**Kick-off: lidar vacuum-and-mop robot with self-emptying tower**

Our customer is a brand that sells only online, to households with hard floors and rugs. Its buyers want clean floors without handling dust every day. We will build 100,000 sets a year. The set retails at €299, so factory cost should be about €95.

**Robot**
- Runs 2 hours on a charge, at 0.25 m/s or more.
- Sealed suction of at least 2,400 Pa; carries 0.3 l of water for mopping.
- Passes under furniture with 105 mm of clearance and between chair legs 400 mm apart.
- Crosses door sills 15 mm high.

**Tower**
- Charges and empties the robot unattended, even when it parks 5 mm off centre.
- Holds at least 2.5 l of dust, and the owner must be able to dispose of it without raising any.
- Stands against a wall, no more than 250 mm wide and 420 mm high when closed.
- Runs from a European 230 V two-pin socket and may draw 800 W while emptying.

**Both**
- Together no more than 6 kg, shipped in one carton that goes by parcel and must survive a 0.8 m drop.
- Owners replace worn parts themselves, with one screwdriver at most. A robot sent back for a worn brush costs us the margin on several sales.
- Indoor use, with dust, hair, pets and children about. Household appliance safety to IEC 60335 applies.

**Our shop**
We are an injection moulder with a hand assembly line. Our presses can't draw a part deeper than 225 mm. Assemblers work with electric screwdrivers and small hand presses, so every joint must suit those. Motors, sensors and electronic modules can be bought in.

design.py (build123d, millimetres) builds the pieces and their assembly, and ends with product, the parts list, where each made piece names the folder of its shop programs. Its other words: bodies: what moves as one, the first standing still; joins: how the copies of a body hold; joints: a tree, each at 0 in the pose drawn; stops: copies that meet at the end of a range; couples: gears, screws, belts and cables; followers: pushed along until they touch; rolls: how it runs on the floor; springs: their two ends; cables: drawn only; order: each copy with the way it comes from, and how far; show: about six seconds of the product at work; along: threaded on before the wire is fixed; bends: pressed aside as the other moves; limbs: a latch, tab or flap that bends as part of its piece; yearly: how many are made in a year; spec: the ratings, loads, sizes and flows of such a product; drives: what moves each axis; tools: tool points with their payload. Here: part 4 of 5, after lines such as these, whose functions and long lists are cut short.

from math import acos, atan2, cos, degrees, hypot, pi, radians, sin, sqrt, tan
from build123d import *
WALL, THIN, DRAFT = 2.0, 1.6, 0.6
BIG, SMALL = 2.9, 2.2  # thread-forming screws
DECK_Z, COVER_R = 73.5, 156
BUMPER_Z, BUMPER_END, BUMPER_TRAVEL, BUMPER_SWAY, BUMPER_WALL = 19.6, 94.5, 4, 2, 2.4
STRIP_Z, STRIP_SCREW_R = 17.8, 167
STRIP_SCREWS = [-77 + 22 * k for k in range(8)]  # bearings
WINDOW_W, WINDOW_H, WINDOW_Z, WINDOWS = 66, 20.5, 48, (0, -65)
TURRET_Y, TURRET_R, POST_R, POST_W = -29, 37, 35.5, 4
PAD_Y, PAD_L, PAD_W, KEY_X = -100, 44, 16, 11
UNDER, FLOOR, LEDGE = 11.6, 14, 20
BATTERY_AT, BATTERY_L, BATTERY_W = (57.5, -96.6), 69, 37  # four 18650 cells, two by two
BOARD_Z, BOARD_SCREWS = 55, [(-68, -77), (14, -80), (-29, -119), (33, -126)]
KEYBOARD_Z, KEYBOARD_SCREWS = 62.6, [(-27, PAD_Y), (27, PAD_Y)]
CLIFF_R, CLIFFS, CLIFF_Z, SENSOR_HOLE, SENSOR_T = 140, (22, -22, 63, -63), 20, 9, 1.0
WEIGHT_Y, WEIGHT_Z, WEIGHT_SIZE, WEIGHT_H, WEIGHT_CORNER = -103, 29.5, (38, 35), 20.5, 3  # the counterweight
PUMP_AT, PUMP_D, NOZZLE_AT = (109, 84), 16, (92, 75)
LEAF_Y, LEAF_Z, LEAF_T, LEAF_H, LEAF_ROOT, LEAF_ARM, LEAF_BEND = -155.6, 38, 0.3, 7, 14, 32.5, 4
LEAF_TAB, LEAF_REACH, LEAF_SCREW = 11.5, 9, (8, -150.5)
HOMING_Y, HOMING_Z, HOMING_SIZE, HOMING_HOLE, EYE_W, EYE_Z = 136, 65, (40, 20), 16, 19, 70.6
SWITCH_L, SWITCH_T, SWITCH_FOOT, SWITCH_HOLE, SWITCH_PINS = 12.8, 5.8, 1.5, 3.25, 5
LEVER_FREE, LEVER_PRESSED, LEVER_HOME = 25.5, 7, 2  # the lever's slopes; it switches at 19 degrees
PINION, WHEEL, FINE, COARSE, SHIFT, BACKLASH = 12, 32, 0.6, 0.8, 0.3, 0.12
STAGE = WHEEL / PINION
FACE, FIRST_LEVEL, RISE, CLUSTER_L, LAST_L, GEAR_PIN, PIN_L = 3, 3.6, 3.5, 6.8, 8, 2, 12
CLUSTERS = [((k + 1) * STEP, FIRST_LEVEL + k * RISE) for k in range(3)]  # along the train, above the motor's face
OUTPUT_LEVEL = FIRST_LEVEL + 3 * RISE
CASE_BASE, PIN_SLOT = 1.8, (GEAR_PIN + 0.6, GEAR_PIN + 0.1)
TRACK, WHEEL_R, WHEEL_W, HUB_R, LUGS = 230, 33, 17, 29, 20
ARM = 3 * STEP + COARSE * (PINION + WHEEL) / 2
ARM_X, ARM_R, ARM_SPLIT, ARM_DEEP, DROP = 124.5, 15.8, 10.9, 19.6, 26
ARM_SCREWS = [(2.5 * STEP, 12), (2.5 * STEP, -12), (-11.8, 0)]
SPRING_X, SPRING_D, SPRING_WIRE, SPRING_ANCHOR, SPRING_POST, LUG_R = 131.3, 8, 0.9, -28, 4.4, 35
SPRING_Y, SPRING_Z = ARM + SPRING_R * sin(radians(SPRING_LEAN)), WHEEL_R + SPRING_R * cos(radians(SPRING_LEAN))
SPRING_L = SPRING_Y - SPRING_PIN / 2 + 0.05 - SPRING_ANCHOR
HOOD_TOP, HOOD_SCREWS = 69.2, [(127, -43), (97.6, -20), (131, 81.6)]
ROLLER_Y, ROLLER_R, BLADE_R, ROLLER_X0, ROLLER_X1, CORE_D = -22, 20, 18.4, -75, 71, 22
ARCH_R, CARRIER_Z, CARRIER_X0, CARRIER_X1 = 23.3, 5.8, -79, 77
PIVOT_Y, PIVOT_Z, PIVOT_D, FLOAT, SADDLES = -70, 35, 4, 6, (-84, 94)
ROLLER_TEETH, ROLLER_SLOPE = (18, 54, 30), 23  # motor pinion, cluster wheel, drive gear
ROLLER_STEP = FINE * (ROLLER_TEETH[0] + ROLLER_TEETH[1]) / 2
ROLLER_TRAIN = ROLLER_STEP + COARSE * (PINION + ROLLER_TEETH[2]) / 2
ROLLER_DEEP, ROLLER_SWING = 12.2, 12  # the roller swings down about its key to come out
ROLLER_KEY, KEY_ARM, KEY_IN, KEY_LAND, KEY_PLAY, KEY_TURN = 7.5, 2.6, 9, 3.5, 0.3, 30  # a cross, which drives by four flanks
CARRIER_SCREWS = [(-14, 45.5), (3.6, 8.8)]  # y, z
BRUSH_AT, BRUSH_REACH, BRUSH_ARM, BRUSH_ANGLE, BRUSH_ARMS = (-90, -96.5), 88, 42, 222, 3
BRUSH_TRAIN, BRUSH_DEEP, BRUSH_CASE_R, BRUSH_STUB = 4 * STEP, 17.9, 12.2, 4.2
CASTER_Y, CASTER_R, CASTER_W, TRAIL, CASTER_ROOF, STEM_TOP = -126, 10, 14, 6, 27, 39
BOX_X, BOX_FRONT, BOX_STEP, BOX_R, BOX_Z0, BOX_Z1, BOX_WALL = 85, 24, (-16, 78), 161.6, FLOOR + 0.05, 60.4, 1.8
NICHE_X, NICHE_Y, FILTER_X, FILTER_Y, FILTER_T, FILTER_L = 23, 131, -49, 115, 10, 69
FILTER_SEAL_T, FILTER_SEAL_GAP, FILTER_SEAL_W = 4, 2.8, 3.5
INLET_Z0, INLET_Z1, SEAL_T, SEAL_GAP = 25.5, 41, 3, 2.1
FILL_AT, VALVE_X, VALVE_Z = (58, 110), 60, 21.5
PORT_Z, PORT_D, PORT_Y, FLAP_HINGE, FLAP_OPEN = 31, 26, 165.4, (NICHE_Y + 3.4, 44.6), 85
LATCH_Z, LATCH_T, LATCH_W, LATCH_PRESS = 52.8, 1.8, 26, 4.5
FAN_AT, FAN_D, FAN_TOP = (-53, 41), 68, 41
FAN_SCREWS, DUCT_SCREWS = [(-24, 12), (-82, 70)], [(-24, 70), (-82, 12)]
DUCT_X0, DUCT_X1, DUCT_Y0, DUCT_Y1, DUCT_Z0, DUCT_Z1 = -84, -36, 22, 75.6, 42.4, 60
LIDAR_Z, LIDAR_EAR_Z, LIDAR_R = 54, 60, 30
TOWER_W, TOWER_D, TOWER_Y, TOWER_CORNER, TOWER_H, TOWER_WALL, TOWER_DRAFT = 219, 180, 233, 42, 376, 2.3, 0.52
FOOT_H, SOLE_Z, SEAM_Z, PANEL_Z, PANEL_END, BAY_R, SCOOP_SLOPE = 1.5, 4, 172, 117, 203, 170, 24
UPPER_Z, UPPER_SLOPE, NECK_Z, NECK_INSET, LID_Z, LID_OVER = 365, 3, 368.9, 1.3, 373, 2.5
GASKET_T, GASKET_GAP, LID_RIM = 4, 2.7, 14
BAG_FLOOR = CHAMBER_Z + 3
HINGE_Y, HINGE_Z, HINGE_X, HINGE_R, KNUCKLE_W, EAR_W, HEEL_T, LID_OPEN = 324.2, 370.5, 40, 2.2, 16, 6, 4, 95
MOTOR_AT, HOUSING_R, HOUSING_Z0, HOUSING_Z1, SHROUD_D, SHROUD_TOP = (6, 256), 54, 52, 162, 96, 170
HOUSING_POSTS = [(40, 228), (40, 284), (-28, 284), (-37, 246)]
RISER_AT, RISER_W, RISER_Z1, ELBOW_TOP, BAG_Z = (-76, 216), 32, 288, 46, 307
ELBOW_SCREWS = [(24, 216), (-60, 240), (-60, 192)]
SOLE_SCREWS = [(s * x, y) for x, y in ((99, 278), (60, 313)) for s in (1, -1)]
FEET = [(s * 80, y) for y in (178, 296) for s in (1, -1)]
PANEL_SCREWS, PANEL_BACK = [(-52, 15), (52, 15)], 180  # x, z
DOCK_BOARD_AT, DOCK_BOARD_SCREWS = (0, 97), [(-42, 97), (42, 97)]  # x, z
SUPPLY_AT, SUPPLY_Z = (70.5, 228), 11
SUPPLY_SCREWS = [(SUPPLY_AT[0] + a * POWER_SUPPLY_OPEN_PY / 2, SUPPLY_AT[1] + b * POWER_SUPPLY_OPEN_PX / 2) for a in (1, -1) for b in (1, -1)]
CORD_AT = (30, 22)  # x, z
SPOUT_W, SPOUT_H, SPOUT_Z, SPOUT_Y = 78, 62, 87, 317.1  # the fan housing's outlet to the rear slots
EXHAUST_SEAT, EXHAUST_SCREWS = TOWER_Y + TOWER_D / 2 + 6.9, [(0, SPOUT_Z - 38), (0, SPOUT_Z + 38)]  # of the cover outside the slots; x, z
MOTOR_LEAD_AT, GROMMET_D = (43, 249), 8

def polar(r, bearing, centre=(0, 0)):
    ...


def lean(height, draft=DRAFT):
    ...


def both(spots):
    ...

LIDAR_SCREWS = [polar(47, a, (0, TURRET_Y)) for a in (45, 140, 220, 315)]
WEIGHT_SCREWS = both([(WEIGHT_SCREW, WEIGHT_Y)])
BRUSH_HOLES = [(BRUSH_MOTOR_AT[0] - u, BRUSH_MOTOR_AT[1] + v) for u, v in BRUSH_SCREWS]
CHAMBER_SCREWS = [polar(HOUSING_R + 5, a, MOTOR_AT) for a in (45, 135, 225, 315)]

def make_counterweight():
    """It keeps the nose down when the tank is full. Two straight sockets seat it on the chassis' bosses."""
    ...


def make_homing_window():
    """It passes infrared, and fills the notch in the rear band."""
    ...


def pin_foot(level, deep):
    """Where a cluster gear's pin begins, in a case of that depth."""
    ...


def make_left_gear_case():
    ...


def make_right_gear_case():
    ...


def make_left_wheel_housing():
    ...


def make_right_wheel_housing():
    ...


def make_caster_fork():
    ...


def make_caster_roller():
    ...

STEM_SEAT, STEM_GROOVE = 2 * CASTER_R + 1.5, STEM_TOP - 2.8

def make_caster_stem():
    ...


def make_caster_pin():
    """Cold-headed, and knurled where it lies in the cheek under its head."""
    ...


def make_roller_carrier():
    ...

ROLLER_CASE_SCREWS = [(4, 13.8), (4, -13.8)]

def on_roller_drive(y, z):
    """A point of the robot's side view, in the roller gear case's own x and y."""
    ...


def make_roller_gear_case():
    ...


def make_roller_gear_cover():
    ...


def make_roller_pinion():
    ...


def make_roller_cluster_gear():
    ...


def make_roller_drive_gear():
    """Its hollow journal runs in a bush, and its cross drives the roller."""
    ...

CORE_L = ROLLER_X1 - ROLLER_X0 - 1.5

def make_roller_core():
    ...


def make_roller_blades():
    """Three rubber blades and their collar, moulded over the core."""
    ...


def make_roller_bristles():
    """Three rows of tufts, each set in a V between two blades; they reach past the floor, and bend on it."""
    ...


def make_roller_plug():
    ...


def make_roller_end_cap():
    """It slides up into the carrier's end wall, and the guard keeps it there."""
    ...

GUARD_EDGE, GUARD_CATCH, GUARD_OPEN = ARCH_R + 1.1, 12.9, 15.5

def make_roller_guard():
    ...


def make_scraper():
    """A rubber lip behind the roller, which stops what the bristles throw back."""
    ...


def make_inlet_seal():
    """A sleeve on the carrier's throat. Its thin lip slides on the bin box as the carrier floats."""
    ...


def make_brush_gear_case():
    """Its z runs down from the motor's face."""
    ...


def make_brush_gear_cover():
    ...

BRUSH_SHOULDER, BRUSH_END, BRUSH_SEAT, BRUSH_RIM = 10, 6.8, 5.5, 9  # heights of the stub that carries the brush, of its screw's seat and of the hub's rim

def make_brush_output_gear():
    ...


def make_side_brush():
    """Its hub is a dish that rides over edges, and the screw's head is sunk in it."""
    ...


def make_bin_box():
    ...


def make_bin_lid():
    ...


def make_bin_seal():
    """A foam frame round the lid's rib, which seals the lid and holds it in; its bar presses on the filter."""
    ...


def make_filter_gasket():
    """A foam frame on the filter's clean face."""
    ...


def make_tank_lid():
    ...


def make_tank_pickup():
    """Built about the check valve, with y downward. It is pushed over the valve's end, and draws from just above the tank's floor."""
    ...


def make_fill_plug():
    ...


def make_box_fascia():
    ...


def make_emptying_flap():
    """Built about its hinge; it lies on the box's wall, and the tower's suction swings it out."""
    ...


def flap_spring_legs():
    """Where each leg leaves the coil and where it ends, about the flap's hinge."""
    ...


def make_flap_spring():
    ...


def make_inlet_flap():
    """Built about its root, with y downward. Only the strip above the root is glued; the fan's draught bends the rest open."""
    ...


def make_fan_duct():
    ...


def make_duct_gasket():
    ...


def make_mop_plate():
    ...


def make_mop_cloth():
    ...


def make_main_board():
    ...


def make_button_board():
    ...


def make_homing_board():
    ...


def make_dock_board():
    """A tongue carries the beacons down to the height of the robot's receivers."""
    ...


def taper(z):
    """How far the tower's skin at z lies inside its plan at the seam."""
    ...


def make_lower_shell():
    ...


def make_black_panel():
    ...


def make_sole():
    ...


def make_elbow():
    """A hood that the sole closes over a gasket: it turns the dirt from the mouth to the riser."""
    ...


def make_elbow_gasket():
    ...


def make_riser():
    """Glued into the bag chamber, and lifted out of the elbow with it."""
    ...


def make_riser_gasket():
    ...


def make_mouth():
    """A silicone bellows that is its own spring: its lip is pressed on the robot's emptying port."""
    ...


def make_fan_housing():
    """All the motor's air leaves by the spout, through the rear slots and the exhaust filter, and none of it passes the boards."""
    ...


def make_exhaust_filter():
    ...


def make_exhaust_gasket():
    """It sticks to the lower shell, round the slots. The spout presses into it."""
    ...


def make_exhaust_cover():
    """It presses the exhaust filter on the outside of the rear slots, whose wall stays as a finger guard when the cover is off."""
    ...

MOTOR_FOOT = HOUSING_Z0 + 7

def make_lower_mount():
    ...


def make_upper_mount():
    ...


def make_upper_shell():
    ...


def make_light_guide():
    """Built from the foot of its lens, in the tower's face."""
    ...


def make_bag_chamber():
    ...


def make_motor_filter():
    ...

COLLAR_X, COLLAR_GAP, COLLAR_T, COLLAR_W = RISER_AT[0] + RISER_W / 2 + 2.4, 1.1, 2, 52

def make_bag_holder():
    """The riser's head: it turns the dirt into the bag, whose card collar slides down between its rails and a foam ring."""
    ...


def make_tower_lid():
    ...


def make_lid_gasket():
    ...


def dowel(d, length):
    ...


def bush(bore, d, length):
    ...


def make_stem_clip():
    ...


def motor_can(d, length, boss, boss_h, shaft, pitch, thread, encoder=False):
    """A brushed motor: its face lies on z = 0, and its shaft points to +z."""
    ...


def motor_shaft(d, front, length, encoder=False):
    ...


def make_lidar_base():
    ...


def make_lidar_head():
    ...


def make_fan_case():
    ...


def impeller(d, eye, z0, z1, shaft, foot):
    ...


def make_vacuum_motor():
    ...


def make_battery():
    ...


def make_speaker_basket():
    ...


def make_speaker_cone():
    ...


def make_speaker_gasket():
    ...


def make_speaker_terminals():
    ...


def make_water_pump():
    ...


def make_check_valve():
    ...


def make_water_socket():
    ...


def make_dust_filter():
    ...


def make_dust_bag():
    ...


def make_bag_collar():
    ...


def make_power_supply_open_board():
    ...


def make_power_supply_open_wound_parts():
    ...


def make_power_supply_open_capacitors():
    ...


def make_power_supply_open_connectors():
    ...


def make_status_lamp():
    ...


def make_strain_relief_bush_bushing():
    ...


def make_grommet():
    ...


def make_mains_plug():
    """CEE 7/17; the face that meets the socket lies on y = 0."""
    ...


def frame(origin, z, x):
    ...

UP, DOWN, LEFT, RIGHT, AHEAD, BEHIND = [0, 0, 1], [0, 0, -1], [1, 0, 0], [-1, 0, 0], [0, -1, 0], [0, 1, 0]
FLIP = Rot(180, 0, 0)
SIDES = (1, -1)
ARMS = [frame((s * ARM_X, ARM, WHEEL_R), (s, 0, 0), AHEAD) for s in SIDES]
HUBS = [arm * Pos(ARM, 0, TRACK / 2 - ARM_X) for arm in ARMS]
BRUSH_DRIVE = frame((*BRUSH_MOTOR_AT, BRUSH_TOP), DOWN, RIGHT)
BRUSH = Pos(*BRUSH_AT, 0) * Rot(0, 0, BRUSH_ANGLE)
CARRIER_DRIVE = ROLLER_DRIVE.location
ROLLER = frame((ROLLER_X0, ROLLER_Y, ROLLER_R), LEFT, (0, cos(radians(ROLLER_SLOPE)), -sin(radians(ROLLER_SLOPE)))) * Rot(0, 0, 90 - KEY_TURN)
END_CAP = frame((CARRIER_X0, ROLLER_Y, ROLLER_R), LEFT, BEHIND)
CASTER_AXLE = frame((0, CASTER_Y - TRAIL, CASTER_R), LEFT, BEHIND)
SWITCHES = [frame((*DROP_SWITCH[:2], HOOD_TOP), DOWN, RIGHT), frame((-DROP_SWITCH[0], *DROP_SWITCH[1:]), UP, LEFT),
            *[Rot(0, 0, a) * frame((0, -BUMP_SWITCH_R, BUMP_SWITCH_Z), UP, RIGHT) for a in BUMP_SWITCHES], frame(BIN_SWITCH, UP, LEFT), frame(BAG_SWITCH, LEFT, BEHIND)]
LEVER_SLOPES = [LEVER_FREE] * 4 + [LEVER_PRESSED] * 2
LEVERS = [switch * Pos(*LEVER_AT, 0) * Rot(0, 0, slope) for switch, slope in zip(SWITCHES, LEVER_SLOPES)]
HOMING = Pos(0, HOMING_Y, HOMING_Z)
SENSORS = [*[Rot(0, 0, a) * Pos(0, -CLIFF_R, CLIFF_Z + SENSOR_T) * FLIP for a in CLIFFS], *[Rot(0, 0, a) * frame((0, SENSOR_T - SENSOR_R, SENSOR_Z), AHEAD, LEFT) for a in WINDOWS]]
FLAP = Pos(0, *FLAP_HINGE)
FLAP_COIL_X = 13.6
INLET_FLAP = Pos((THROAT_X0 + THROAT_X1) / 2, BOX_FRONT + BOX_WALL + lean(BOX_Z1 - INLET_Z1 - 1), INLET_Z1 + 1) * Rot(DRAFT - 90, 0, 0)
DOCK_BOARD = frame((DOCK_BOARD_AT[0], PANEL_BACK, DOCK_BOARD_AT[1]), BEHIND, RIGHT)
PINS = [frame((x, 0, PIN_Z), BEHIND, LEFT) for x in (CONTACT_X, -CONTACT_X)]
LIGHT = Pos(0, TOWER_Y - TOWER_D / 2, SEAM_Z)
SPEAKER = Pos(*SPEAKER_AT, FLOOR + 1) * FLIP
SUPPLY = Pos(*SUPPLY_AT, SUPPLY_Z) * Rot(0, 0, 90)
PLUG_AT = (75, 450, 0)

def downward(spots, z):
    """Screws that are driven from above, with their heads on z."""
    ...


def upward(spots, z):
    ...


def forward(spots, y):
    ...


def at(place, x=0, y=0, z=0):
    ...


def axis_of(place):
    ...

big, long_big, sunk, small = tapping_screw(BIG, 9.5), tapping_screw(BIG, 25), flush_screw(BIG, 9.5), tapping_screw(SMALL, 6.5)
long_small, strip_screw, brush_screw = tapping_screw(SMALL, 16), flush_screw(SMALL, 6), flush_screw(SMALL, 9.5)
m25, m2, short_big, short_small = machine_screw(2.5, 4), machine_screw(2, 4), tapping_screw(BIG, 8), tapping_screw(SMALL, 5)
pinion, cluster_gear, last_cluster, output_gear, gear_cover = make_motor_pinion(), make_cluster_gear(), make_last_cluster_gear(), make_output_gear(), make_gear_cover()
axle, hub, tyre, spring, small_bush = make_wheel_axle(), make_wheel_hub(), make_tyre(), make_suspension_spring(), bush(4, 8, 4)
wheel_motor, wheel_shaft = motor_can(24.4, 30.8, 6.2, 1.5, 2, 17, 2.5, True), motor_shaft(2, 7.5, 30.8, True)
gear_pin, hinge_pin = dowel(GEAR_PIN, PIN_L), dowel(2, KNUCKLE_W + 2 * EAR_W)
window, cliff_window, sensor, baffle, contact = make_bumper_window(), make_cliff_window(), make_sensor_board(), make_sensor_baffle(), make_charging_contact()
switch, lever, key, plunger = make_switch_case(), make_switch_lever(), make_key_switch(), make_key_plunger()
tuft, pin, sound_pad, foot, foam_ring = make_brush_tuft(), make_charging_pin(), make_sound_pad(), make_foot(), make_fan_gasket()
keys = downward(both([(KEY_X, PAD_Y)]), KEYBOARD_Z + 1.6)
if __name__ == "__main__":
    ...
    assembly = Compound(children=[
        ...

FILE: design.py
        *[place * strip_screw for place in upward([polar(STRIP_SCREW_R, a) for a in STRIP_SCREWS], STRIP_Z)],  # Strip screw
        *[place * small for place in downward(both([LEAF_SCREW]), LEAF_Z + LEAF_T)],  # Leaf screw
        Pos(0, WEIGHT_Y, WEIGHT_Z) * make_counterweight(),  # Counterweight-1
        *[place * long_big for place in downward(WEIGHT_SCREWS, WEIGHT_Z + WEIGHT_H)],  # Counterweight screw

        ARMS[0] * make_left_gear_case(),  # Left gear case-1
        ARMS[1] * make_right_gear_case(),  # Right gear case-1
        *[arm * gear_cover for arm in ARMS],  # Gear cover
        *[arm * wheel_motor for arm in ARMS],  # Wheel motor
        *[arm * wheel_shaft for arm in ARMS],  # Wheel motor shaft
        *[drive * Pos(0, 0, 3) * pinion for drive in (*ARMS, BRUSH_DRIVE)],  # Motor pinion
        *[drive * Pos(u, 0, level) * cluster_gear for drive, count in ((ARMS[0], 2), (ARMS[1], 2), (BRUSH_DRIVE, 3)) for u, level in CLUSTERS[:count]],  # Cluster gear
        *[arm * Pos(CLUSTERS[2][0], 0, CLUSTERS[2][1]) * last_cluster for arm in ARMS],  # Last cluster gear
        *[arm * Pos(ARM, 0, OUTPUT_LEVEL) * output_gear for arm in ARMS],  # Output gear
        *[arm * Pos(u, 0, pin_foot(level, ARM_DEEP)) * gear_pin for arm in ARMS for u, level in CLUSTERS],  # Gear pin
        *[arm * Pos(ARM, 0, z) * small_bush for arm in ARMS for z in (-5, OUTPUT_LEVEL - 4.3)],  # Axle bush
        *[arm * Pos(ARM, 0, 0) * axle for arm in ARMS],  # Wheel axle
        *[place * hub for place in HUBS],  # Wheel hub
        *[place * tyre for place in HUBS],  # Tyre
        *[arm * Pos(0, v, CASE_BASE) * m25 for arm in ARMS for v in (8.5, -8.5)],  # Wheel motor screw
        *[arm * Pos(u, v, ARM_DEEP + THIN) * long_small for arm in ARMS for u, v in ARM_SCREWS[:2]],  # Gear cover screw
        *[arm * Pos(*ARM_SCREWS[2], ARM_SPLIT + THIN) * small for arm in ARMS],  # Gear cover end screw
        Location() * make_left_wheel_housing(),  # Left wheel housing-1
        Location() * make_right_wheel_housing(),  # Right wheel housing-1
        *[frame((s * SPRING_X, SPRING_ANCHOR, SPRING_Z), BEHIND, LEFT) * spring for s in SIDES],  # Suspension spring
        *[place * big for place in downward(both(HOOD_SCREWS), WHEEL_R + WALL)],  # Wheel housing screw
        *[place * switch for place in SWITCHES],  # Microswitch
        *[place * lever for place in LEVERS],  # Microswitch lever

        Pos(0, CASTER_Y, 0) * Rot(0, 0, 180) * make_caster_fork(),  # Caster fork-1
        CASTER_AXLE * make_caster_roller(),  # Caster roller-1
        CASTER_AXLE * make_caster_pin(),  # Caster pin-1
        Pos(0, CASTER_Y, 0) * make_caster_stem(),  # Caster stem-1
        Pos(0, CASTER_Y, STEM_GROOVE + 0.02) * make_stem_clip(),  # Stem clip-1

        Location() * make_roller_carrier(),  # Roller carrier-1
        CARRIER_DRIVE * make_roller_gear_case(),  # Roller gear case-1
        CARRIER_DRIVE * make_roller_gear_cover(),  # Roller gear cover-1
        CARRIER_DRIVE * motor_can(27.7, 37.8, 10, 2, 2.3, 16, 2.5),  # Roller motor-1
        CARRIER_DRIVE * motor_shaft(2.3, 12, 37.8),  # Roller motor shaft-1
        CARRIER_DRIVE * Pos(0, 0, 7.1) * make_roller_pinion(),  # Roller pinion-1
        CARRIER_DRIVE * Pos(ROLLER_STEP, 0, 1.95) * make_roller_cluster_gear(),  # Roller cluster gear-1
        CARRIER_DRIVE * Pos(ROLLER_STEP, 0, -3.4) * dowel(GEAR_PIN, 18),  # Roller gear pin-1
        CARRIER_DRIVE * Pos(ROLLER_TRAIN, 0, 2.1) * make_roller_drive_gear(),  # Roller drive gear-1
        CARRIER_DRIVE * Pos(ROLLER_TRAIN, 0, CASE_BASE - 8) * bush(8, 12, 8),  # Roller drive bush-1
        *[CARRIER_DRIVE * Pos(0, v, CASE_BASE) * m25 for v in (8, -8)],  # Roller motor screw
        *[CARRIER_DRIVE * Pos(u, v, ROLLER_DEEP + 1.8) * small for u, v in ROLLER_CASE_SCREWS],  # Roller cover screw
        *[CARRIER_DRIVE * Pos(*on_roller_drive(y, z), CASE_BASE) * big for y, z in CARRIER_SCREWS],  # Carrier screw
        ROLLER * make_roller_core(),  # Roller core-1
        ROLLER * make_roller_blades(),  # Roller blades-1
        ROLLER * make_roller_bristles(),  # Roller bristles-1
        ROLLER * make_roller_plug(),  # Roller plug-1
        END_CAP * make_roller_end_cap(),  # Roller end cap-1
        END_CAP * Pos(0, 0, -1.8) * small_bush,  # End cap bush-1
        Location() * make_roller_guard(),  # Roller guard-1
        Pos(ROLLER_X0 - 0.5, ROLLER_Y + GUARD_OPEN, CARRIER_Z - THIN) * make_scraper(),  # Scraper-1
        Location() * make_inlet_seal(),  # Inlet seal-1

        BRUSH_DRIVE * make_brush_gear_case(),  # Brush gear case-1
        BRUSH_DRIVE * make_brush_gear_cover(),  # Brush gear cover-1
        BRUSH_DRIVE * motor_can(24.4, 12.3, 6, 1.2, 2, 17, 2),  # Brush motor-1
        BRUSH_DRIVE * motor_shaft(2, 8, 12.3),  # Brush motor shaft-1
        *[BRUSH_DRIVE * Pos(u, 0, pin_foot(level, BRUSH_DEEP)) * gear_pin for u, level in CLUSTERS],  # Brush gear pin
        BRUSH_DRIVE * Pos(BRUSH_TRAIN, 0, OUTPUT_LEVEL) * make_brush_output_gear(),  # Brush output gear-1
        BRUSH_DRIVE * Pos(BRUSH_TRAIN, 0, BRUSH_DEEP - 0.6) * bush(6, 10, 6),  # Brush bush-1
        *[BRUSH_DRIVE * Pos(0, v, CASE_BASE) * m2 for v in (8.5, -8.5)],  # Brush motor screw
        *[place * brush_screw for place in upward(BRUSH_HOLES, UNDER)],  # Brush drive screw
        BRUSH * make_side_brush(),  # Side brush-1
        *[BRUSH * Rot(0, 0, 360 * k / BRUSH_ARMS) * tuft for k in range(BRUSH_ARMS)],  # Brush tuft
        Pos(*BRUSH_AT, BRUSH_SEAT) * FLIP * small,  # Side brush screw-1

        Location() * make_bin_box(),  # Bin box-1
        Location() * make_bin_lid(),  # Bin lid-1
        Pos(0, 0, BOX_Z1 - SEAL_T) * make_bin_seal(),  # Bin seal-1
        Location() * make_tank_lid(),  # Tank lid-1
        Pos(*FILL_AT, BOX_Z1) * make_fill_plug(),  # Fill plug-1
        Location() * make_box_fascia(),  # Box fascia-1
        FLAP * make_emptying_flap(),  # Emptying flap-1
        FLAP * Pos(FLAP_COIL_X, 0, 0) * make_flap_spring(),  # Flap spring-1
        INLET_FLAP * make_inlet_flap(),  # Inlet flap-1
        Pos(FILTER_X, FILTER_Y, BOX_Z0 + BOX_WALL) * make_dust_filter(),  # Dust filter-1
        frame((FILTER_X - FILTER_T / 2 - FILTER_SEAL_T, FILTER_Y - FILTER_L / 2, BOX_Z0 + BOX_WALL), LEFT, BEHIND) * make_filter_gasket(),  # Filter gasket-1
        frame((VALVE_X, BOX_FRONT + lean(BOX_Z1 - VALVE_Z) - 0.05, VALVE_Z), BEHIND, LEFT) * make_check_valve(),  # Check valve-1
        frame((VALVE_X, BOX_FRONT + lean(BOX_Z1 - VALVE_Z) - 0.05, VALVE_Z), BEHIND, LEFT) * make_tank_pickup(),  # Tank pickup-1
        Pos(VALVE_X, 13, VALVE_Z) * make_water_socket(),  # Water socket-1
        Pos(*PUMP_AT, FLOOR) * make_water_pump(),  # Water pump-1
        Location() * make_mop_plate(),  # Mop plate-1
        Location() * make_mop_cloth(),  # Mop cloth-1
        Pos(*FAN_AT, 0) * make_fan_case(),  # Suction fan-1
        Pos(*FAN_AT, 0) * impeller(FAN_D - 8, 28, 26, FAN_TOP - 3, 3, 16.1),  # Suction fan impeller-1
        Pos(*FAN_AT, DUCT_Z0 - 2) * foam_ring,  # Fan gasket-1
        Location() * make_fan_duct(),  # Fan duct-1
        frame(((DUCT_X0 + DUCT_X1) / 2, DUCT_Y1, (DUCT_Z0 + DUCT_Z1) / 2), BEHIND, LEFT) * make_duct_gasket(),  # Duct gasket-1
        *[place * big for place in downward(FAN_SCREWS, 25) + downward(DUCT_SCREWS, DUCT_Z0 + 1.7)],  # Fan screw

        Pos(0, TURRET_Y, 0) * make_lidar_base(),  # Lidar-1
        Pos(0, TURRET_Y, 0) * make_lidar_head(),  # Lidar head-1
        *[place * big for place in upward(LIDAR_SCREWS, LIDAR_EAR_Z)],  # Lidar screw
        Pos(*BATTERY_AT, UNDER) * make_battery(),  # Battery-1
        Pos(0, 0, BOARD_Z) * make_main_board(),  # Main board-1
        *[place * big for place in downward(BOARD_SCREWS, BOARD_Z + 1.6)],  # Board screw
        Pos(0, PAD_Y, KEYBOARD_Z) * make_button_board(),  # Button board-1
        *[place * key for place in keys],  # Key switch
        *[place * plunger for place in keys],  # Key plunger
        *[place * small for place in upward(KEYBOARD_SCREWS, KEYBOARD_Z)],  # Button board screw
        *[place * sensor for place in SENSORS],  # Sensor board
        *[place * frame((-0.75, 0, SENSOR_T + (CLIFF_Z - FLOOR) / 2), LEFT, UP) * baffle for place in SENSORS],  # Sensor baffle
        *[place * Pos(-SENSOR_HOLE, 0, 0) * FLIP * small for place in SENSORS],  # Sensor screw
        HOMING * make_homing_board(),  # Homing board-1
        *[place * short_small for place in upward(both([(HOMING_HOLE, HOMING_Y)]), HOMING_Z)],  # Homing board screw
        Location() * make_homing_window(),  # Homing window-1
        SPEAKER * make_speaker_basket(),  # Speaker basket-1
        SPEAKER * make_speaker_cone(),  # Speaker cone-1
        SPEAKER * make_speaker_gasket(),  # Speaker gasket-1
        SPEAKER * make_speaker_terminals(),  # Speaker terminals-1

        Location() * make_sole(),  # Sole-1
        *[place * foot for place in downward(FEET, FOOT_H)],  # Foot
        Location() * make_lower_shell(),  # Lower shell-1
        Location() * make_black_panel(),  # Black panel-1
        Location() * make_upper_shell(),  # Upper shell-1
        LIGHT * make_light_guide(),  # Light guide-1
        LIGHT * Pos(0, 6.2, -6.4) * make_status_lamp(),  # Status lamp-1
        Location() * make_bag_chamber(),  # Bag chamber-1
        Location() * make_tower_lid(),  # Tower lid-1
        Pos(0, 0, LID_Z - GASKET_T) * make_lid_gasket(),  # Lid gasket-1
        *[frame((s * HINGE_X - KNUCKLE_W / 2 - EAR_W, HINGE_Y, HINGE_Z), LEFT, BEHIND) * hinge_pin for s in SIDES],  # Hinge pin
        Location() * make_elbow(),  # Elbow-1
        Pos(0, 0, SOLE_Z) * make_elbow_gasket(),  # Elbow gasket-1
        frame((0, 0, PORT_Z), BEHIND, LEFT) * make_mouth(),  # Mouth-1
        Pos(*RISER_AT, 0) * make_riser(),  # Riser-1
        Pos(*RISER_AT, ELBOW_TOP + 3) * make_riser_gasket(),  # Riser gasket-1
        Location() * make_bag_holder(),  # Bag holder-1
        Pos(COLLAR_X - lean(BAG_Z - RISER_Z1 + 12), RISER_AT[1], BAG_Z) * Rot(0, 90 - DRAFT, 0) * foam_ring,  # Bag gasket-1
        Location() * make_dust_bag(),  # Dust bag-1
        Location() * make_bag_collar(),  # Bag collar-1
        Pos(*MOTOR_AT, BAG_FLOOR) * make_motor_filter(),  # Motor filter-1
        Pos(*MOTOR_AT, 0) * make_fan_housing(),  # Fan housing-1
        frame((0, EXHAUST_SEAT - 8, SPOUT_Z), BEHIND, LEFT) * make_exhaust_filter(),  # Exhaust filter-1
        Location() * make_exhaust_cover(),  # Exhaust cover-1
        Pos(0, TOWER_Y + TOWER_D / 2 - TOWER_WALL - taper(SPOUT_Z), SPOUT_Z) * Rot(90 - TOWER_DRAFT, 0, 0) * make_exhaust_gasket(),  # Exhaust gasket-1
        Pos(*MOTOR_LEAD_AT, HOUSING_Z0) * make_grommet(),  # Lead grommet-1
        Pos(*MOTOR_AT, 0) * make_lower_mount(),  # Lower mount-1
        Pos(*MOTOR_AT, 0) * make_upper_mount(),  # Upper mount-1
        Pos(*MOTOR_AT, 0) * make_vacuum_motor(),  # Vacuum motor-1
        Pos(*MOTOR_AT, 0) * impeller(SHROUD_D - 8, 34, 150, SHROUD_TOP - 3, 8, MOTOR_FOOT + 2.1),  # Vacuum motor rotor-1
        *[Pos(s * (TOWER_W / 2 - TOWER_WALL - taper(105)), 243, 105) * Rot(0, s * TOWER_DRAFT, 0) * frame((0, 0, 0), (-s, 0, 0), BEHIND) * sound_pad for s in SIDES],  # Sound pad
        DOCK_BOARD * make_dock_board(),  # Dock board-1
        *[place * pin for place in PINS],  # Charging pin
        SUPPLY * make_power_supply_open_board(),  # Power supply board-1
        SUPPLY * make_power_supply_open_wound_parts(),  # Power supply wound parts-1
        SUPPLY * make_power_supply_open_capacitors(),  # Power supply capacitors-1
        SUPPLY * make_power_supply_open_connectors(),  # Power supply connectors-1
        frame((CORD_AT[0], TOWER_Y + TOWER_D / 2 - taper(CORD_AT[1]) + 0.06, CORD_AT[1]), BEHIND, LEFT) * make_strain_relief_bush_bushing(),  # Cord bush-1
        Pos(*PLUG_AT) * make_mains_plug(),  # Mains plug-1
        *[place * sunk for place in upward(SOLE_SCREWS, FOOT_H)],  # Sole screw
        *[place * big for place in forward(PANEL_SCREWS, PANEL_BACK + 2)],  # Panel screw
        *[place * big for place in forward(DOCK_BOARD_SCREWS, PANEL_BACK + 1.6)],  # Dock board screw
        *[place * big for place in downward(ELBOW_SCREWS, SOLE_Z + 10)],  # Elbow screw
        *[place * short_big for place in downward(SUPPLY_SCREWS, SUPPLY_Z + 1.6)],  # Supply screw
        *[place * big for place in downward(HOUSING_POSTS, HOUSING_Z0 + 2.5)],  # Fan housing screw
        *[place * big for place in downward(CHAMBER_SCREWS, BAG_FLOOR)],  # Chamber screw
        *[place * big for place in forward(EXHAUST_SCREWS, EXHAUST_SEAT + WALL)],  # Exhaust cover screw
    ])


# ======== the product

WHITE, GREY, DARK, BLACK = "#f2f2f2 plastic", "#b9babc plastic", "#2b2b2d plastic", "black plastic"
POM = "acetal (POM)"
LOUDSPEAKER, OPEN_SUPPLY, DUST_BAG = "small loudspeaker 28 x 5, 8 ohm, 0.5 W", "open frame power supply 230 V to 24 V, 1.25 A, 30 W", "nonwoven dust bag 3 l with card collar"
SPEAKER_PARTS = [f"Speaker {part}" for part in ("basket", "cone", "gasket", "terminals")]
SUPPLY_PARTS = [f"Power supply {part}" for part in ("board", "wound parts", "capacitors", "connectors")]


def made(material, finish, *names, **words):
    return {name: {"folder": name.lower().replace(" ", "_"), "material": material, "finish": finish, **words} for name in names}


def bought(what, *names, **words):
    return {name: {"bought": what, **words} for name in names}


def unit(what, fixed, moving, **words):
    """A bought unit that moves: name, grams and finish of its fixed and of its moving part."""
    return {fixed[0]: {"bought": what, "material": fixed[3], "grams": fixed[1], "finish": fixed[2], **words}, moving[0]: {"bought": what, "material": moving[3], "grams": moving[1], "finish": moving[2]}}


def flush(d, length, *names):
    thread = {"male": True, "d": d, "pitch": -round(0.45 * d, 2), "from": [0, 0, -0.5 * d], "to": [0, 0, -length]}
    return bought(f"countersunk thread-forming screw for plastics {d} x {length}", *names, material="steel", finish="zinc steel", threads=[thread])


def face_threads(d, pitch, apart):
    return [{"male": False, "d": d, "pitch": pitch, "from": [0, v, 0], "to": [0, v, -3]} for v in (apart / 2, -apart / 2)]


def copies(name, first, last=None):
    """Copies 1 to first of a piece, or first to last."""
    return [f"{name}-{k}" for k in (range(1, first + 1) if last is None else range(first, last + 1))]


def one(*names):
    return [f"{name}-1" for name in names]


def hinge(name, on, place, axis, **words):
    return {"name": name, "type": "hinge", "on": on, "moves": name, "at": list(place), "axis": axis, **words}


def slide(name, on, place, axis, travel, **words):
    return {"name": name, "type": "slide", "on": on, "moves": name, "at": list(place), "axis": axis, "range": [0, travel], **words}


def put(names, way=None, travel=30, **words):
    names = [names] if isinstance(names, str) else names
    return {"put": names, **({"from": way, "travel": travel} if way else {}), **words}


def group(name, *steps):
    return {"group": name, "steps": list(steps)}


def minus(way):
    return [-v for v in way]


pieces = {
    **made("PC-ABS V0", WHITE, "Chassis"),
    **made("ABS", WHITE, "Bottom cover", "Top shell", "Top cover", "Turret cap", "Bumper", "Bumper strip", "Box fascia", "Left wheel housing", "Right wheel housing",
           "Left gear case", "Right gear case", "Gear cover", "Brush gear cover", "Tower lid"),
    **made("ABS V0", WHITE, "Sole", "Lower shell", "Upper shell", "Bag chamber", "Exhaust cover"),
    **made("ABS V0", GREY, "Elbow"),
    **made("ABS", GREY, "Roller carrier", "Roller gear case", "Roller gear cover", "Roller guard", "Mop plate", "Emptying flap", "Riser", "Bag holder"),
    **made("ABS", DARK, "Wheel hub", "Fan duct"),
    **made("ABS", "#e8601c plastic", "Roller core", "Roller end cap"),
    **made("ABS", "clear", "Bin box", "Bin lid", "Tank lid"),
    **made("PC", GREY, "Button pad", "Light guide"),
    **made("PC", DARK, "Bumper window", "Cliff window", "Homing window"),
    **made("PC V0", DARK, "Black panel"),
    **made("PP V0", DARK, "Fan housing"),
    **made(POM, WHITE, "Motor pinion", "Cluster gear", "Last cluster gear", "Output gear", "Brush output gear", "Roller pinion", "Roller cluster gear", "Roller drive gear", "Roller plug", "Caster fork"),
    **made("PA6", DARK, "Caster roller", "Brush gear case"),
    **made("TPE", "black rubber", "Tyre"),
    **made("TPE", "#e8601c rubber", "Roller blades"),
    **made("TPU", WHITE, "Side brush"),
    **made("silicone", "grey rubber", "Inlet seal", "Fill plug", "Mouth", "Tank pickup"),
    **made("rubber EPDM", "black rubber", "Lower mount", "Upper mount", "Inlet flap", "Scraper", "Sensor baffle"),
    **made("foam", "dark grey foam", "Fan gasket", "Duct gasket", "Bin seal", "Elbow gasket", "Riser gasket", "Sound pad", "Motor filter", "Filter gasket", "Exhaust filter", "Exhaust gasket"),
    **made("foam", "dark grey foam", "Bag gasket", folder="fan_gasket"),
    **made("foam", "#f2f2f2 foam", "Lid gasket"),
    **made("felt", "#c9d3da fabric", "Mop cloth"),  # microfibre pile on a loop backing
    **made("stainless steel 304", "stainless steel", "Wheel axle", "Caster stem", "Caster pin"),
    **made("sintered steel", "blackened steel", "Counterweight"),
    **made("spring steel", "steel", "Suspension spring"),
    **made("stainless spring steel 301", "stainless steel", "Bumper spring", "Flap spring", flexible=True),
    **made("phosphor bronze", "nickel", "Charging contact"),
    **made("FR4", "green", "Main board", "Button board", "Sensor board", "Homing board", "Dock board"),
    **bought("TAPPING 2.9x9.5", "Shell screw", "Wheel housing screw", "Carrier screw", "Fan screw", "Lidar screw", "Board screw", "Panel screw", "Dock board screw", "Elbow screw", "Fan housing screw", "Chamber screw", "Exhaust cover screw"),
    **bought("TAPPING 2.9x8", "Supply screw"), **bought("TAPPING 2.9x25", "Counterweight screw"), **bought("TAPPING 2.2x5", "Contact screw", "Homing board screw"),
    **bought("TAPPING 2.2x6.5", "Cover screw", "Leaf screw", "Gear cover end screw", "Roller cover screw", "Side brush screw", "Button board screw", "Sensor screw"),
    **bought("TAPPING 2.2x16", "Gear cover screw"),
    **flush(BIG, 9.5, "Bottom screw", "Sole screw"), **flush(SMALL, 6, "Strip screw"), **flush(SMALL, 9.5, "Brush drive screw"),
    **bought("ISO7045 M2.5x4", "Wheel motor screw", "Roller motor screw"), **bought("ISO7045 M2x4", "Brush motor screw"),  # with thread-locking patches
    **bought("ISO2338 2x12", "Gear pin", "Brush gear pin"), **bought("ISO2338 2x18", "Roller gear pin"),
    **bought("centre-grooved pin ISO 8742 2 x 28", "Hinge pin", material="steel", finish="zinc steel", grams=0.7),
    **bought("DIN6799 3.2", "Stem clip"), **bought("FOOT 12x1.5", "Foot"), **bought("LED 3", "Status lamp"),
    **bought("sintered bronze bush 4 x 8 x 4", "Axle bush", "End cap bush", material="bronze", finish="bronze", grams=1),
    **bought("sintered bronze bush 6 x 10 x 6", "Brush bush", material="bronze", finish="bronze", grams=2),
    **bought("sintered bronze bush 8 x 12 x 8", "Roller drive bush", material="bronze", finish="bronze", grams=3.4),
    **unit("brushed DC motor 370, 14.4 V 5 W, 5500 rpm, with knurled shaft and Hall encoder", ("Wheel motor", 52, "zinc steel", "steel"), ("Wheel motor shaft", 3, "steel", "steel"), threads=face_threads(2.5, 0.45, 17)),
    **unit("brushed DC motor 385, 14.4 V 10 W, 9500 rpm, with knurled shaft", ("Roller motor", 75, "zinc steel", "steel"), ("Roller motor shaft", 1.6, "steel", "steel"), threads=face_threads(2.5, 0.45, 16)),
    **unit("brushed DC motor 300, 12 V 1 W, 8000 rpm, with knurled shaft", ("Brush motor", 22, "zinc steel", "steel"), ("Brush motor shaft", 0.5, "steel", "steel"), threads=face_threads(2, 0.4, 17)),
    **unit("brushless fan motor 14.4 V 20 W with impeller, volute and driver, 2700 Pa", ("Suction fan", 95, BLACK, "PBT"), ("Suction fan impeller", 15, BLACK, "PBT")),
    **unit("triangulation lidar 360 degrees, 5 V 1.2 W, with its motor and belt", ("Lidar", 85, BLACK, "ABS"), ("Lidar head", 58, BLACK, "ABS")),
    **unit("universal vacuum motor 230 V, at most 750 W, class II, with thermal cut-out and thermal fuse", ("Vacuum motor", 850, "zinc steel", "steel"), ("Vacuum motor rotor", 150, "aluminium", "steel")),
    **unit("lever detector microswitch with sliding contact, 30 V 0.1 A, 0.3 N, 4.2 mm stroke, switching at 1.1 +-0.3 mm", ("Microswitch", 0.5, BLACK, "PBT"), ("Microswitch lever", 0.1, "stainless steel", "stainless steel 301")),
    **unit("tact switch 6 x 6 x 4.3", ("Key switch", 0.2, BLACK, "PA6"), ("Key plunger", 0.03, BLACK, "PA6")),
    **bought("spring-loaded charging pin 5 mm, 2 A", "Charging pin", material="brass", finish="gold", grams=2.2),
    **bought("lithium-ion battery pack 4S 18650, 14.4 V 3200 mAh, with protection board, fuse and thermistor", "Battery", material="steel", finish="#2f6fd0 plastic", grams=200),
    **bought(LOUDSPEAKER, "Speaker basket", material="zinc steel", finish="zinc steel", grams=5.2), **bought(LOUDSPEAKER, "Speaker gasket", material="grey board", finish="grey", grams=0.08),
    **bought(LOUDSPEAKER, "Speaker cone", material="paper or polyester film", finish="black", grams=0.16, flexible=True),
    **bought(LOUDSPEAKER, "Speaker terminals", material="epoxy board with solder pads", finish="green", grams=0.03),
    **bought("micro diaphragm water pump 5 V 2 W", "Water pump", material="PP", finish=GREY, grams=16),
    **bought("sprung check valve 4 mm, opens at 2 kPa", "Check valve", material="ABS", finish=WHITE, grams=0.3),
    **bought("water socket 4 mm with O-ring and hose tail", "Water socket", material="ABS", finish=WHITE, grams=0.7),
    **bought("pleated HEPA filter cassette 69 x 42 x 10, ABS frame", "Dust filter", material="ABS", finish=WHITE, grams=9),
    **bought(DUST_BAG, "Dust bag", material="fabric", finish="white fabric", grams=25), **bought(DUST_BAG, "Bag collar", material="card", finish="grey", grams=5),
    **bought("nylon bristles in three rows", "Roller bristles", material="nylon", finish=BLACK, grams=4.5, flexible=True),
    **bought("nylon bristle tuft", "Brush tuft", material="nylon", finish=WHITE, grams=0.3, flexible=True),
    **bought(OPEN_SUPPLY, "Power supply board", material="circuit board", finish="green circuit board", grams=13.5),
    **bought(OPEN_SUPPLY, "Power supply wound parts", material="ferrite and copper wire", finish="yellow tape", grams=37.5),
    **bought(OPEN_SUPPLY, "Power supply capacitors", material="aluminium, sleeved", finish="black sleeve", grams=15.0),
    **bought(OPEN_SUPPLY, "Power supply connectors", material="nylon", finish="white nylon", grams=2),
    **bought("strain relief bushing, hole 11.1 x 10, round cord 6", "Cord bush", material="pa6", finish=WHITE, grams=1.17),
    **bought("rubber grommet, hole 8, wall 2.5, lead 3.5", "Lead grommet", material="rubber", finish="black rubber", grams=0.3),
    **bought("European mains plug CEE 7/17, 10 A, 1.2 m cord 2 x 0.75 mm2", "Mains plug", material="PVC", finish=WHITE, grams=70),
}

bodies = {
    "chassis": [],
    "bumper": one("Bumper", "Bumper strip") + copies("Bumper window", 2) + copies("Strip screw", 8) + copies("Sensor board", 5, 6) + copies("Sensor baffle", 5, 6) + copies("Sensor screw", 5, 6),
    "buttons": ["Button pad-1", *copies("Key plunger", 2)],
    "caster swivel": one("Caster fork", "Caster pin", "Caster stem", "Stem clip"),
    "caster roll": one("Caster roller"),
    "roller float": one("Roller carrier", "Roller gear case", "Roller gear cover", "Roller motor", "Roller gear pin", "Roller drive bush", "Roller end cap", "End cap bush", "Roller guard", "Scraper", "Inlet seal")
    + copies("Roller motor screw", 2) + copies("Roller cover screw", 2) + copies("Carrier screw", 2),
    "roller": one("Roller drive gear", "Roller core", "Roller blades", "Roller bristles", "Roller plug"),
    "roller gear": one("Roller cluster gear"),
    "roller motor": one("Roller motor shaft", "Roller pinion"),
    "side brush": one("Brush output gear", "Side brush", "Side brush screw") + copies("Brush tuft", BRUSH_ARMS),
    "brush motor": ["Brush motor shaft-1", "Motor pinion-3"],
    "lidar": one("Lidar head"),
    "suction fan": one("Suction fan impeller"),
    "bin": one("Bin box", "Bin lid", "Bin seal", "Tank lid", "Fill plug", "Box fascia", "Flap spring", "Inlet flap", "Dust filter", "Filter gasket", "Check valve", "Tank pickup"),
    "emptying flap": one("Emptying flap"),
    "tower": one("Sole", "Lower shell", "Black panel", "Upper shell", "Light guide", "Status lamp", "Bag chamber", "Elbow", "Mouth", "Riser", "Bag holder", "Motor filter", "Fan housing", "Exhaust filter", "Exhaust gasket", "Exhaust cover", "Lead grommet",
                 "Elbow gasket", "Riser gasket", "Bag gasket", "Lower mount", "Upper mount", "Vacuum motor", "Dock board", *SUPPLY_PARTS, "Cord bush", "Mains plug") + ["Microswitch-6"]
    + [c for name, count in (("Foot", 4), ("Hinge pin", 2), ("Sound pad", 2), ("Charging pin", 2), ("Sole screw", 4), ("Panel screw", 2), ("Dock board screw", 2), ("Elbow screw", 3),
                             ("Supply screw", 4), ("Fan housing screw", 4), ("Chamber screw", 4), ("Exhaust cover screw", 2)) for c in copies(name, count)],
    "bag": one("Dust bag", "Bag collar"),
    "tower fan": one("Vacuum motor rotor"),
    "tower lid": one("Tower lid", "Lid gasket"),
}

BUMPER_SWING = round(degrees(BUMPER_SWAY / 160), 2)

joints = [
    {**slide("bumper", "chassis", (0, -160, WINDOW_Z), BEHIND, BUMPER_TRAVEL), "type": "turn-slide", "about": UP,  # it floats: a hit on a flank swings that end in and back
     "range": {"slide": [0, BUMPER_TRAVEL], "turn": [-BUMPER_SWING, BUMPER_SWING]}, "after": {"bumper.slide": BUMPER_TRAVEL / 2}},
    slide("buttons", "chassis", (0, PAD_Y, DECK_Z), DOWN, 0.3, holds_by=["Key plunger-1", "Key switch-1"]),  # the pad tilts to press one key at a time
    hinge("caster swivel", "chassis", (0, CASTER_Y, CASTER_ROOF + 4), UP),
    hinge("caster roll", "caster swivel", at(CASTER_AXLE), LEFT),
    hinge("roller float", "chassis", (0, PIVOT_Y, PIVOT_Z), LEFT, range=[0, FLOAT]),
    hinge("roller", "roller float", (0, ROLLER_Y, ROLLER_R), LEFT),  # it turns with the wheels, and sweeps back toward the scraper and the throat
    hinge("roller gear", "roller float", at(CARRIER_DRIVE, ROLLER_STEP, 0, 7), LEFT),
    hinge("roller motor", "roller float", at(CARRIER_DRIVE), LEFT),
    hinge("side brush", "chassis", (*BRUSH_AT, UNDER), UP),
    hinge("brush motor", "chassis", at(BRUSH_DRIVE), UP),
    hinge("lidar", "chassis", (0, TURRET_Y, 67), UP),
    hinge("suction fan", "chassis", (*FAN_AT, 21), UP),
    slide("bin", "chassis", (0, BOX_R, PORT_Z), BEHIND, 145, comes_out=True, after={"latch": LATCH_PRESS, "docking": 300}),
    hinge("emptying flap", "bin", at(FLAP), LEFT, range=[0, FLAP_OPEN], holds_by="load"),
    {**slide("docking", "chassis", (0, PORT_Y, PORT_Z), BEHIND, 300, comes_out=True), "moves": "tower"},  # no guide joins the two: the tower stands still, and the robot drives out of its bay
    hinge("tower fan", "tower", (*MOTOR_AT, 110), UP),
    hinge("tower lid", "tower", (0, HINGE_Y, HINGE_Z), RIGHT, range=[0, LID_OPEN]),
    slide("bag", "tower", (COLLAR_X + 2, RISER_AT[1], BAG_Z), UP, 200, comes_out=True, holds_by="hand", after={"tower lid": LID_OPEN}),  # let go, it drops back into its holder
]

stops = [
    *[{"joint": "bumper.slide", "at": end, "between": ["Bumper strip-1", "Chassis-1"]} for end in (0, BUMPER_TRAVEL)],
    {"joint": "bag", "at": 0, "between": ["Bag collar-1", "Bag holder-1"]},
    {"joint": "roller float", "at": 0, "between": ["Roller carrier-1", "Chassis-1"]}, {"joint": "roller float", "at": FLOAT, "between": ["Roller carrier-1", "Top shell-1"]},
    {"joint": "tower lid", "at": LID_OPEN, "between": ["Tower lid-1", "Bag chamber-1"]},
]

couples = [
    {"follows": "roller gear", "drive": "roller", "ratio": -ROLLER_TEETH[2] / PINION, "between": ["Roller cluster gear-1", "Roller drive gear-1"]},
    {"follows": "roller motor", "drive": "roller gear", "ratio": -ROLLER_TEETH[1] / ROLLER_TEETH[0], "between": ["Roller pinion-1", "Roller cluster gear-1"]},
]

drives = [
    {"joint": "roller", "by": ["Roller motor-1", "Roller motor shaft-1"], "rated": 0.05, "peak": 0.2, "speed": 7200},
    {"joint": "side brush", "by": ["Brush motor-1", "Brush motor shaft-1"], "rated": 0.02, "peak": 0.08, "speed": 900},
    {"joint": "lidar", "by": ["Lidar-1", "Lidar head-1"], "rated": 0.003, "peak": 0.008, "speed": 2160},
    {"joint": "suction fan", "by": ["Suction fan-1", "Suction fan impeller-1"], "rated": 0.008, "peak": 0.015, "speed": 102000},
    {"joint": "tower fan", "by": ["Vacuum motor-1", "Vacuum motor rotor-1"], "rated": 0.17, "peak": 0.4, "speed": 180000},
]

joins = [
    *[[f"Cliff window-{k}", "Chassis-1", "glue"] for k in (1, 2, 3, 4)], *[[f"Bumper window-{k}", "Bumper-1", "weld"] for k in (1, 2)],
    *[[f"Sensor baffle-{k}", f"Sensor board-{k}", "glue"] for k in range(1, 7)], *[[f"Key switch-{k}", "Button board-1", "solder"] for k in (1, 2)],
    *[[f"Microswitch-{k}", "Chassis-1", "glue"] for k in (3, 4, 5)], ["Microswitch-6", "Bag holder-1", "glue"], ["Homing window-1", "Top shell-1", "glue"],
    ["Speaker gasket-1", "Chassis-1", "glue"], ["Water pump-1", "Chassis-1", "press"], ["Water socket-1", "Chassis-1", "glue"],
    ["Caster pin-1", "Caster fork-1", "press"], ["Caster stem-1", "Caster fork-1", "press"],
    ["Roller pinion-1", "Roller motor shaft-1", "press"], ["Roller gear pin-1", "Roller gear case-1", "press"], ["Roller drive bush-1", "Roller gear case-1", "press"],
    ["Roller blades-1", "Roller core-1", "overmould"], ["Roller plug-1", "Roller core-1", "press"], ["Scraper-1", "Roller guard-1", "glue"],
    ["Roller bristles-1", "Roller core-1", "glue"],
    ["End cap bush-1", "Roller end cap-1", "press"], ["Roller guard-1", "Roller carrier-1", "snap"], ["Inlet seal-1", "Roller carrier-1", "press"],
    ["Motor pinion-3", "Brush motor shaft-1", "press"], *[[c, "Brush gear case-1", "press"] for c in copies("Brush gear pin", 3)], ["Brush bush-1", "Brush gear cover-1", "press"],
    *[["Side brush-1", c, "overmould"] for c in copies("Brush tuft", BRUSH_ARMS)],
    ["Tank lid-1", "Bin box-1", "weld"], ["Box fascia-1", "Bin box-1", "weld"], ["Bin seal-1", "Bin lid-1", "glue"], ["Bin seal-1", "Bin box-1", "press"], ["Fill plug-1", "Tank lid-1", "snap"],
    ["Inlet flap-1", "Bin box-1", "glue"], ["Check valve-1", "Bin box-1", "glue"], ["Tank pickup-1", "Check valve-1", "press"], ["Filter gasket-1", "Dust filter-1", "glue"],
    ["Fan gasket-1", "Fan duct-1", "glue"], ["Duct gasket-1", "Fan duct-1", "glue"], ["Mop plate-1", "Chassis-1", "snap"],
    ["Mop cloth-1", "Mop plate-1", "glue"],
    *[[c, "Sole-1", "glue"] for c in copies("Foot", 4)], *[[c, "Lower shell-1", "glue"] for c in copies("Sound pad", 2)],
    *[[c, "Bag chamber-1", "press"] for c in copies("Hinge pin", 2)], *[[c, "Black panel-1", "glue"] for c in copies("Charging pin", 2)],
    ["Light guide-1", "Upper shell-1", "glue"], ["Status lamp-1", "Light guide-1", "glue"], ["Lid gasket-1", "Tower lid-1", "glue"], ["Mouth-1", "Elbow-1", "press"], ["Upper mount-1", "Vacuum motor-1", "press"],
    ["Riser-1", "Bag chamber-1", "glue"], ["Bag holder-1", "Riser-1", "glue"], ["Bag gasket-1", "Bag holder-1", "glue"], ["Elbow gasket-1", "Sole-1", "glue"], ["Riser gasket-1", "Elbow-1", "glue"],
    ["Motor filter-1", "Bag chamber-1", "press"], ["Cord bush-1", "Lower shell-1", "snap"],
    ["Exhaust filter-1", "Exhaust cover-1", "press"], ["Exhaust gasket-1", "Lower shell-1", "glue"], ["Lead grommet-1", "Fan housing-1", "snap"],
]

springs = [{"copy": "Flap spring-1", "from": ["emptying flap", at(FLAP * Pos(FLAP_COIL_X, 0, 0), *flap_spring_legs()[0][1])], "to": ["bin", at(FLAP * Pos(FLAP_COIL_X, 0, 0), *flap_spring_legs()[1][1])]}]
followers, arm_steps = [], []


def gear_train(name, on, drive, axis, output, gears):
    """Three cluster gears between a motor and its output. gears: their copies, from the motor's pinion to the output gear."""
    names = [f"{name} motor", *[f"{name} gear {k}" for k in (1, 2, 3)], output]
    for k, (u, level) in enumerate(CLUSTERS, 1):
        bodies[names[k]] = [gears[k]]
        joints.append(hinge(names[k], on, at(drive, u, 0, level + FACE), axis))
    couples.extend({"follows": names[k], "drive": names[k + 1], "ratio": -STAGE, "between": [gears[k], gears[k + 1]]} for k in (3, 2, 1, 0))


def lever_switch(name, k, on, presser):
    bodies[name] = [f"Microswitch lever-{k}"]
    joints.append(hinge(name, on, at(LEVERS[k - 1], 0, 0, SWITCH_T / 2), axis_of(LEVERS[k - 1]), range=[end - LEVER_SLOPES[k - 1] for end in (LEVER_HOME, LEVER_FREE)]))
    followers.append({"joint": name, "between": [f"Microswitch lever-{k}", presser], "toward": 1})


lever_switch("bin switch", 5, "chassis", "Bin box-1")
lever_switch("bag switch", 6, "tower", "Bag collar-1")
gear_train("brush", "chassis", BRUSH_DRIVE, UP, "side brush", ["Motor pinion-3", *copies("Cluster gear", 5, 7), "Brush output gear-1"])

for n, (name, side, arm) in enumerate(zip(("left", "right"), SIDES, ARMS), 1):
    case, housing, out = f"{name.title()} gear case-1", f"{name.title()} wheel housing-1", [side, 0, 0]
    pair = lambda piece: copies(piece, 2 * n - 1, 2 * n)
    pins, suspension, wheel = copies("Gear pin", 3 * n - 2, 3 * n), f"{name} suspension", f"{name} wheel"
    bodies[suspension] = [case, f"Gear cover-{n}", f"Wheel motor-{n}", f"Gear cover end screw-{n}", *pins, *pair("Axle bush"), *pair("Wheel motor screw"), *pair("Gear cover screw")]
    bodies[wheel] = [f"{piece}-{n}" for piece in ("Output gear", "Wheel axle", "Wheel hub", "Tyre")]
    bodies[f"{name} motor"] = [f"Wheel motor shaft-{n}", f"Motor pinion-{n}"]
    first = {} if side > 0 else {"after": {"side brush": -10}}
    joints += [hinge(suspension, "chassis", at(arm, 0, 0, 7), LEFT, range=[0, DROP], lifted=True, **first), hinge(wheel, suspension, at(arm, ARM, 0, 4), LEFT), hinge(f"{name} motor", suspension, at(arm), LEFT)]
    gear_train(name, suspension, arm, LEFT, wheel, [f"Motor pinion-{n}", *pair("Cluster gear"), f"Last cluster gear-{n}", f"Output gear-{n}"])
    stops += [{"joint": suspension, "at": 0, "between": [f"Gear cover-{n}", housing]}, {"joint": suspension, "at": DROP, "between": [case, "Chassis-1"]}]
    drives.append({"joint": wheel, "by": [f"Wheel motor-{n}", f"Wheel motor shaft-{n}"], "rated": 0.1, "peak": 0.4, "speed": 520})
    springs.append({"copy": f"Suspension spring-{n}", "from": ["chassis", [side * SPRING_X, SPRING_ANCHOR, SPRING_Z]], "to": [suspension, [side * SPRING_X, SPRING_ANCHOR + SPRING_L, SPRING_Z]]})
    joins += [[f"Motor pinion-{n}", f"Wheel motor shaft-{n}", "press"], *[[c, case, "press"] for c in pins + pair("Axle bush")], [f"Output gear-{n}", f"Wheel axle-{n}", "press"],
              [f"Wheel hub-{n}", f"Wheel axle-{n}", "press"], [f"Tyre-{n}", f"Wheel hub-{n}", "overmould"], [f"Microswitch-{n}", housing, "glue"]]
    lever_switch(f"{name} drop switch", n, "chassis", case)
    lever_switch(f"{name} bump switch", n + 2, "chassis", "Bumper-1")
    arm_steps += [
        group(wheel, put(f"Wheel hub-{n}"), put(f"Tyre-{n}", minus(out))),
        group(f"{name} axle", put(f"Output gear-{n}"), put(f"Wheel axle-{n}", out, 45)),
        group(f"{name} arm", put(case), put(pair("Axle bush")[0], minus(out)), put(pair("Axle bush")[1], out), put(pins, out), put([f"Wheel motor-{n}", f"Wheel motor shaft-{n}"], minus(out)),
              put(pair("Wheel motor screw"), out), put(f"Motor pinion-{n}", out), *[put(c, out) for c in pair("Cluster gear")], put(f"Last cluster gear-{n}", out), put(f"@{name} axle", out, 50),
              put(f"Gear cover-{n}", out), put([*pair("Gear cover screw"), f"Gear cover end screw-{n}"], out), put(f"@{wheel}", minus(out))),
        put(f"@{name} arm", UP, 80), put(housing, UP, 60), put(copies("Wheel housing screw", 3 * n - 2, 3 * n), UP, 45),
        put(f"Suspension spring-{n}", UP), put([f"Microswitch-{n}", f"Microswitch lever-{n}"], UP),
    ]

SWING = [-cos(radians(ROLLER_SWING)), 0, -sin(radians(ROLLER_SWING))]  # along the swung roller, off its key
order = [
    *[group(f"sensor {k}", put(f"Sensor board-{k}"), put(f"Sensor baffle-{k}", axis_of(place))) for k, place in enumerate(SENSORS, 1)],
    put("Chassis-1"), put(copies("Cliff window", 4), UP, 60), *[put(f"@sensor {k}", UP, 60) for k in (1, 2, 3, 4)], put(copies("Sensor screw", 4), UP, 60),
    *[put([f"Microswitch-{k}", f"Microswitch lever-{k}"], UP, 40) for k in (3, 4, 5)], put(one(*SPEAKER_PARTS), UP, 60), put(one("Water pump", "Water socket", "Bumper spring"), UP, 60), put(copies("Leaf screw", 2), UP),
    group("caster", put("Caster fork-1"), put("Caster stem-1", DOWN), put("Caster roller-1", DOWN), put("Caster pin-1", LEFT)), put("@caster", DOWN, 40), put("Stem clip-1", AHEAD, 10),
    *arm_steps,
    group("brush cover", put("Brush gear cover-1"), put("Brush bush-1", DOWN)),
    group("brush drive", put("Brush gear case-1"), put(copies("Brush gear pin", 3), DOWN), put(one("Brush motor", "Brush motor shaft"), UP), put(copies("Brush motor screw", 2), DOWN),
          put("Motor pinion-3", DOWN), *[put(c, DOWN) for c in copies("Cluster gear", 5, 7)], put("Brush output gear-1", DOWN), put("@brush cover", DOWN)),
    put("@brush drive", UP, 60), put(copies("Brush drive screw", 3), DOWN),
    group("end cap", put("Roller end cap-1"), put("End cap bush-1", LEFT)),
    group("roller", put("Roller core-1"), put("Roller blades-1", LEFT, 160), put("Roller bristles-1", LEFT, 160), put("Roller plug-1", RIGHT), put("@end cap", RIGHT)),
    group("roller drive", put("Roller gear case-1"), put(one("Roller drive bush", "Roller gear pin"), LEFT), put(one("Roller motor", "Roller motor shaft"), RIGHT), put(copies("Roller motor screw", 2), LEFT),
          put("Roller drive gear-1", LEFT), put("Roller cluster gear-1", LEFT), put("Roller pinion-1", LEFT), put("Roller gear cover-1", LEFT), put(copies("Roller cover screw", 2), LEFT)),
    group("roller module", put("Roller carrier-1"), put("@roller drive", LEFT, 50), put(copies("Carrier screw", 2), LEFT), put("Inlet seal-1", BEHIND)),
    put("@roller module", UP, 70),
    put(one("Suction fan", "Suction fan impeller"), UP, 60), put(copies("Fan screw", 2), UP, 45),
    group("duct", put("Fan duct-1"), put("Fan gasket-1", DOWN), put("Duct gasket-1", BEHIND)), put("@duct", UP), put(copies("Fan screw", 3, 4), UP),
    put("Counterweight-1", UP, 60), put(copies("Counterweight screw", 2), UP, 60), put("Main board-1", UP), put(copies("Board screw", 4), UP),
    group("button board", put("Button board-1"), *[put([f"Key switch-{k}", f"Key plunger-{k}"], UP) for k in (1, 2)]),
    group("top", put("Top shell-1"), put(copies("Charging contact", 2), DOWN, 50), put(copies("Contact screw", 2), DOWN, 55),
          put("Homing window-1", BEHIND), put("Homing board-1", DOWN, 55), put(copies("Homing board screw", 2), DOWN, 55), put("Top cover-1", UP), put("Turret cap-1", DOWN, 80), put(copies("Cover screw", 7), DOWN, 55), put("Button pad-1", DOWN, 60),
          put("@button board", DOWN, 55), put(copies("Button board screw", 2), DOWN, 55), put(one("Lidar", "Lidar head"), DOWN, 80), put(copies("Lidar screw", 4), DOWN, 55)),
    put("@top", UP, 90), put(copies("Shell screw", 8), DOWN, 70),  # its three leads are plugged in while it is held that high
    group("bumper", put("Bumper-1"), *[step for k, a in enumerate(WINDOWS, 1) for inward in [list(polar(-1, a)) + [0]]
                                       for step in (put(f"Bumper window-{k}", inward), put(f"@sensor {k + 4}", inward), put(f"Sensor screw-{k + 4}", inward))]),
    put("@bumper", AHEAD, 200), put("Bumper strip-1", DOWN), put(copies("Strip screw", 8), DOWN),
    put("Battery-1", DOWN, 50), put("Bottom cover-1", DOWN), put(copies("Bottom screw", 6), DOWN),
    put("@roller", turn={"at": [ROLLER_X0 + CORE_L - KEY_IN + KEY_LAND / 2, ROLLER_Y, ROLLER_R], "axis": AHEAD, "angle": ROLLER_SWING}, path=[[(KEY_IN + 0.4) * v for v in SWING], [0, 0, -60]]),
    group("guard", put("Roller guard-1"), put("Scraper-1", DOWN)), put("@guard", DOWN),
    group("side brush", put(copies("Brush tuft", BRUSH_ARMS)), put("Side brush-1", UP)), put("@side brush", DOWN), put("Side brush screw-1", DOWN),
    group("mop", put("Mop plate-1"), put("Mop cloth-1", DOWN)), put("@mop", DOWN),
    group("flap", put("Emptying flap-1"), put("Flap spring-1", LEFT)), group("fascia", put("Box fascia-1"), put("@flap", AHEAD)),
    group("bin lid", put("Bin lid-1"), put("Bin seal-1", DOWN)), group("filter", put("Dust filter-1"), put("Filter gasket-1", RIGHT)),
    group("box", put("Bin box-1"), put("Check valve-1", AHEAD), put("Tank pickup-1", path=[[0, 5, 0], [0, 0, 60]]), put("Inlet flap-1", UP, 50), put("Tank lid-1", UP), put("Fill plug-1", UP), put("@fascia", BEHIND, 40), put("@filter", UP, 50), put("@bin lid", UP)),
    put("@box", BEHIND, 160),
    group("panel", put("Black panel-1"), put(copies("Charging pin", 2), BEHIND, 45), put("Dock board-1", BEHIND), put(copies("Dock board screw", 2), BEHIND)),
    group("lower shell", put("Lower shell-1"), put(copies("Sound pad", 2), UP, 130), put("Exhaust gasket-1", AHEAD)),
    group("lid", put("Tower lid-1"), put("Lid gasket-1", DOWN)),
    group("chamber", put("Bag chamber-1"), put("Riser-1", DOWN, 130), put("Bag holder-1", UP, 110), put(["Microswitch-6", "Microswitch lever-6"], path=[[0, 0, 9], [30, 0, 0]]), put("Bag gasket-1", LEFT)),
    group("upper shell", put("Upper shell-1"), put("Light guide-1", DOWN), put("Status lamp-1", DOWN), put("@chamber", UP, 330)),
    group("fan housing", put("Fan housing-1"), put("Lead grommet-1", DOWN)),
    group("exhaust cover", put("Exhaust cover-1"), put("Exhaust filter-1", AHEAD)),
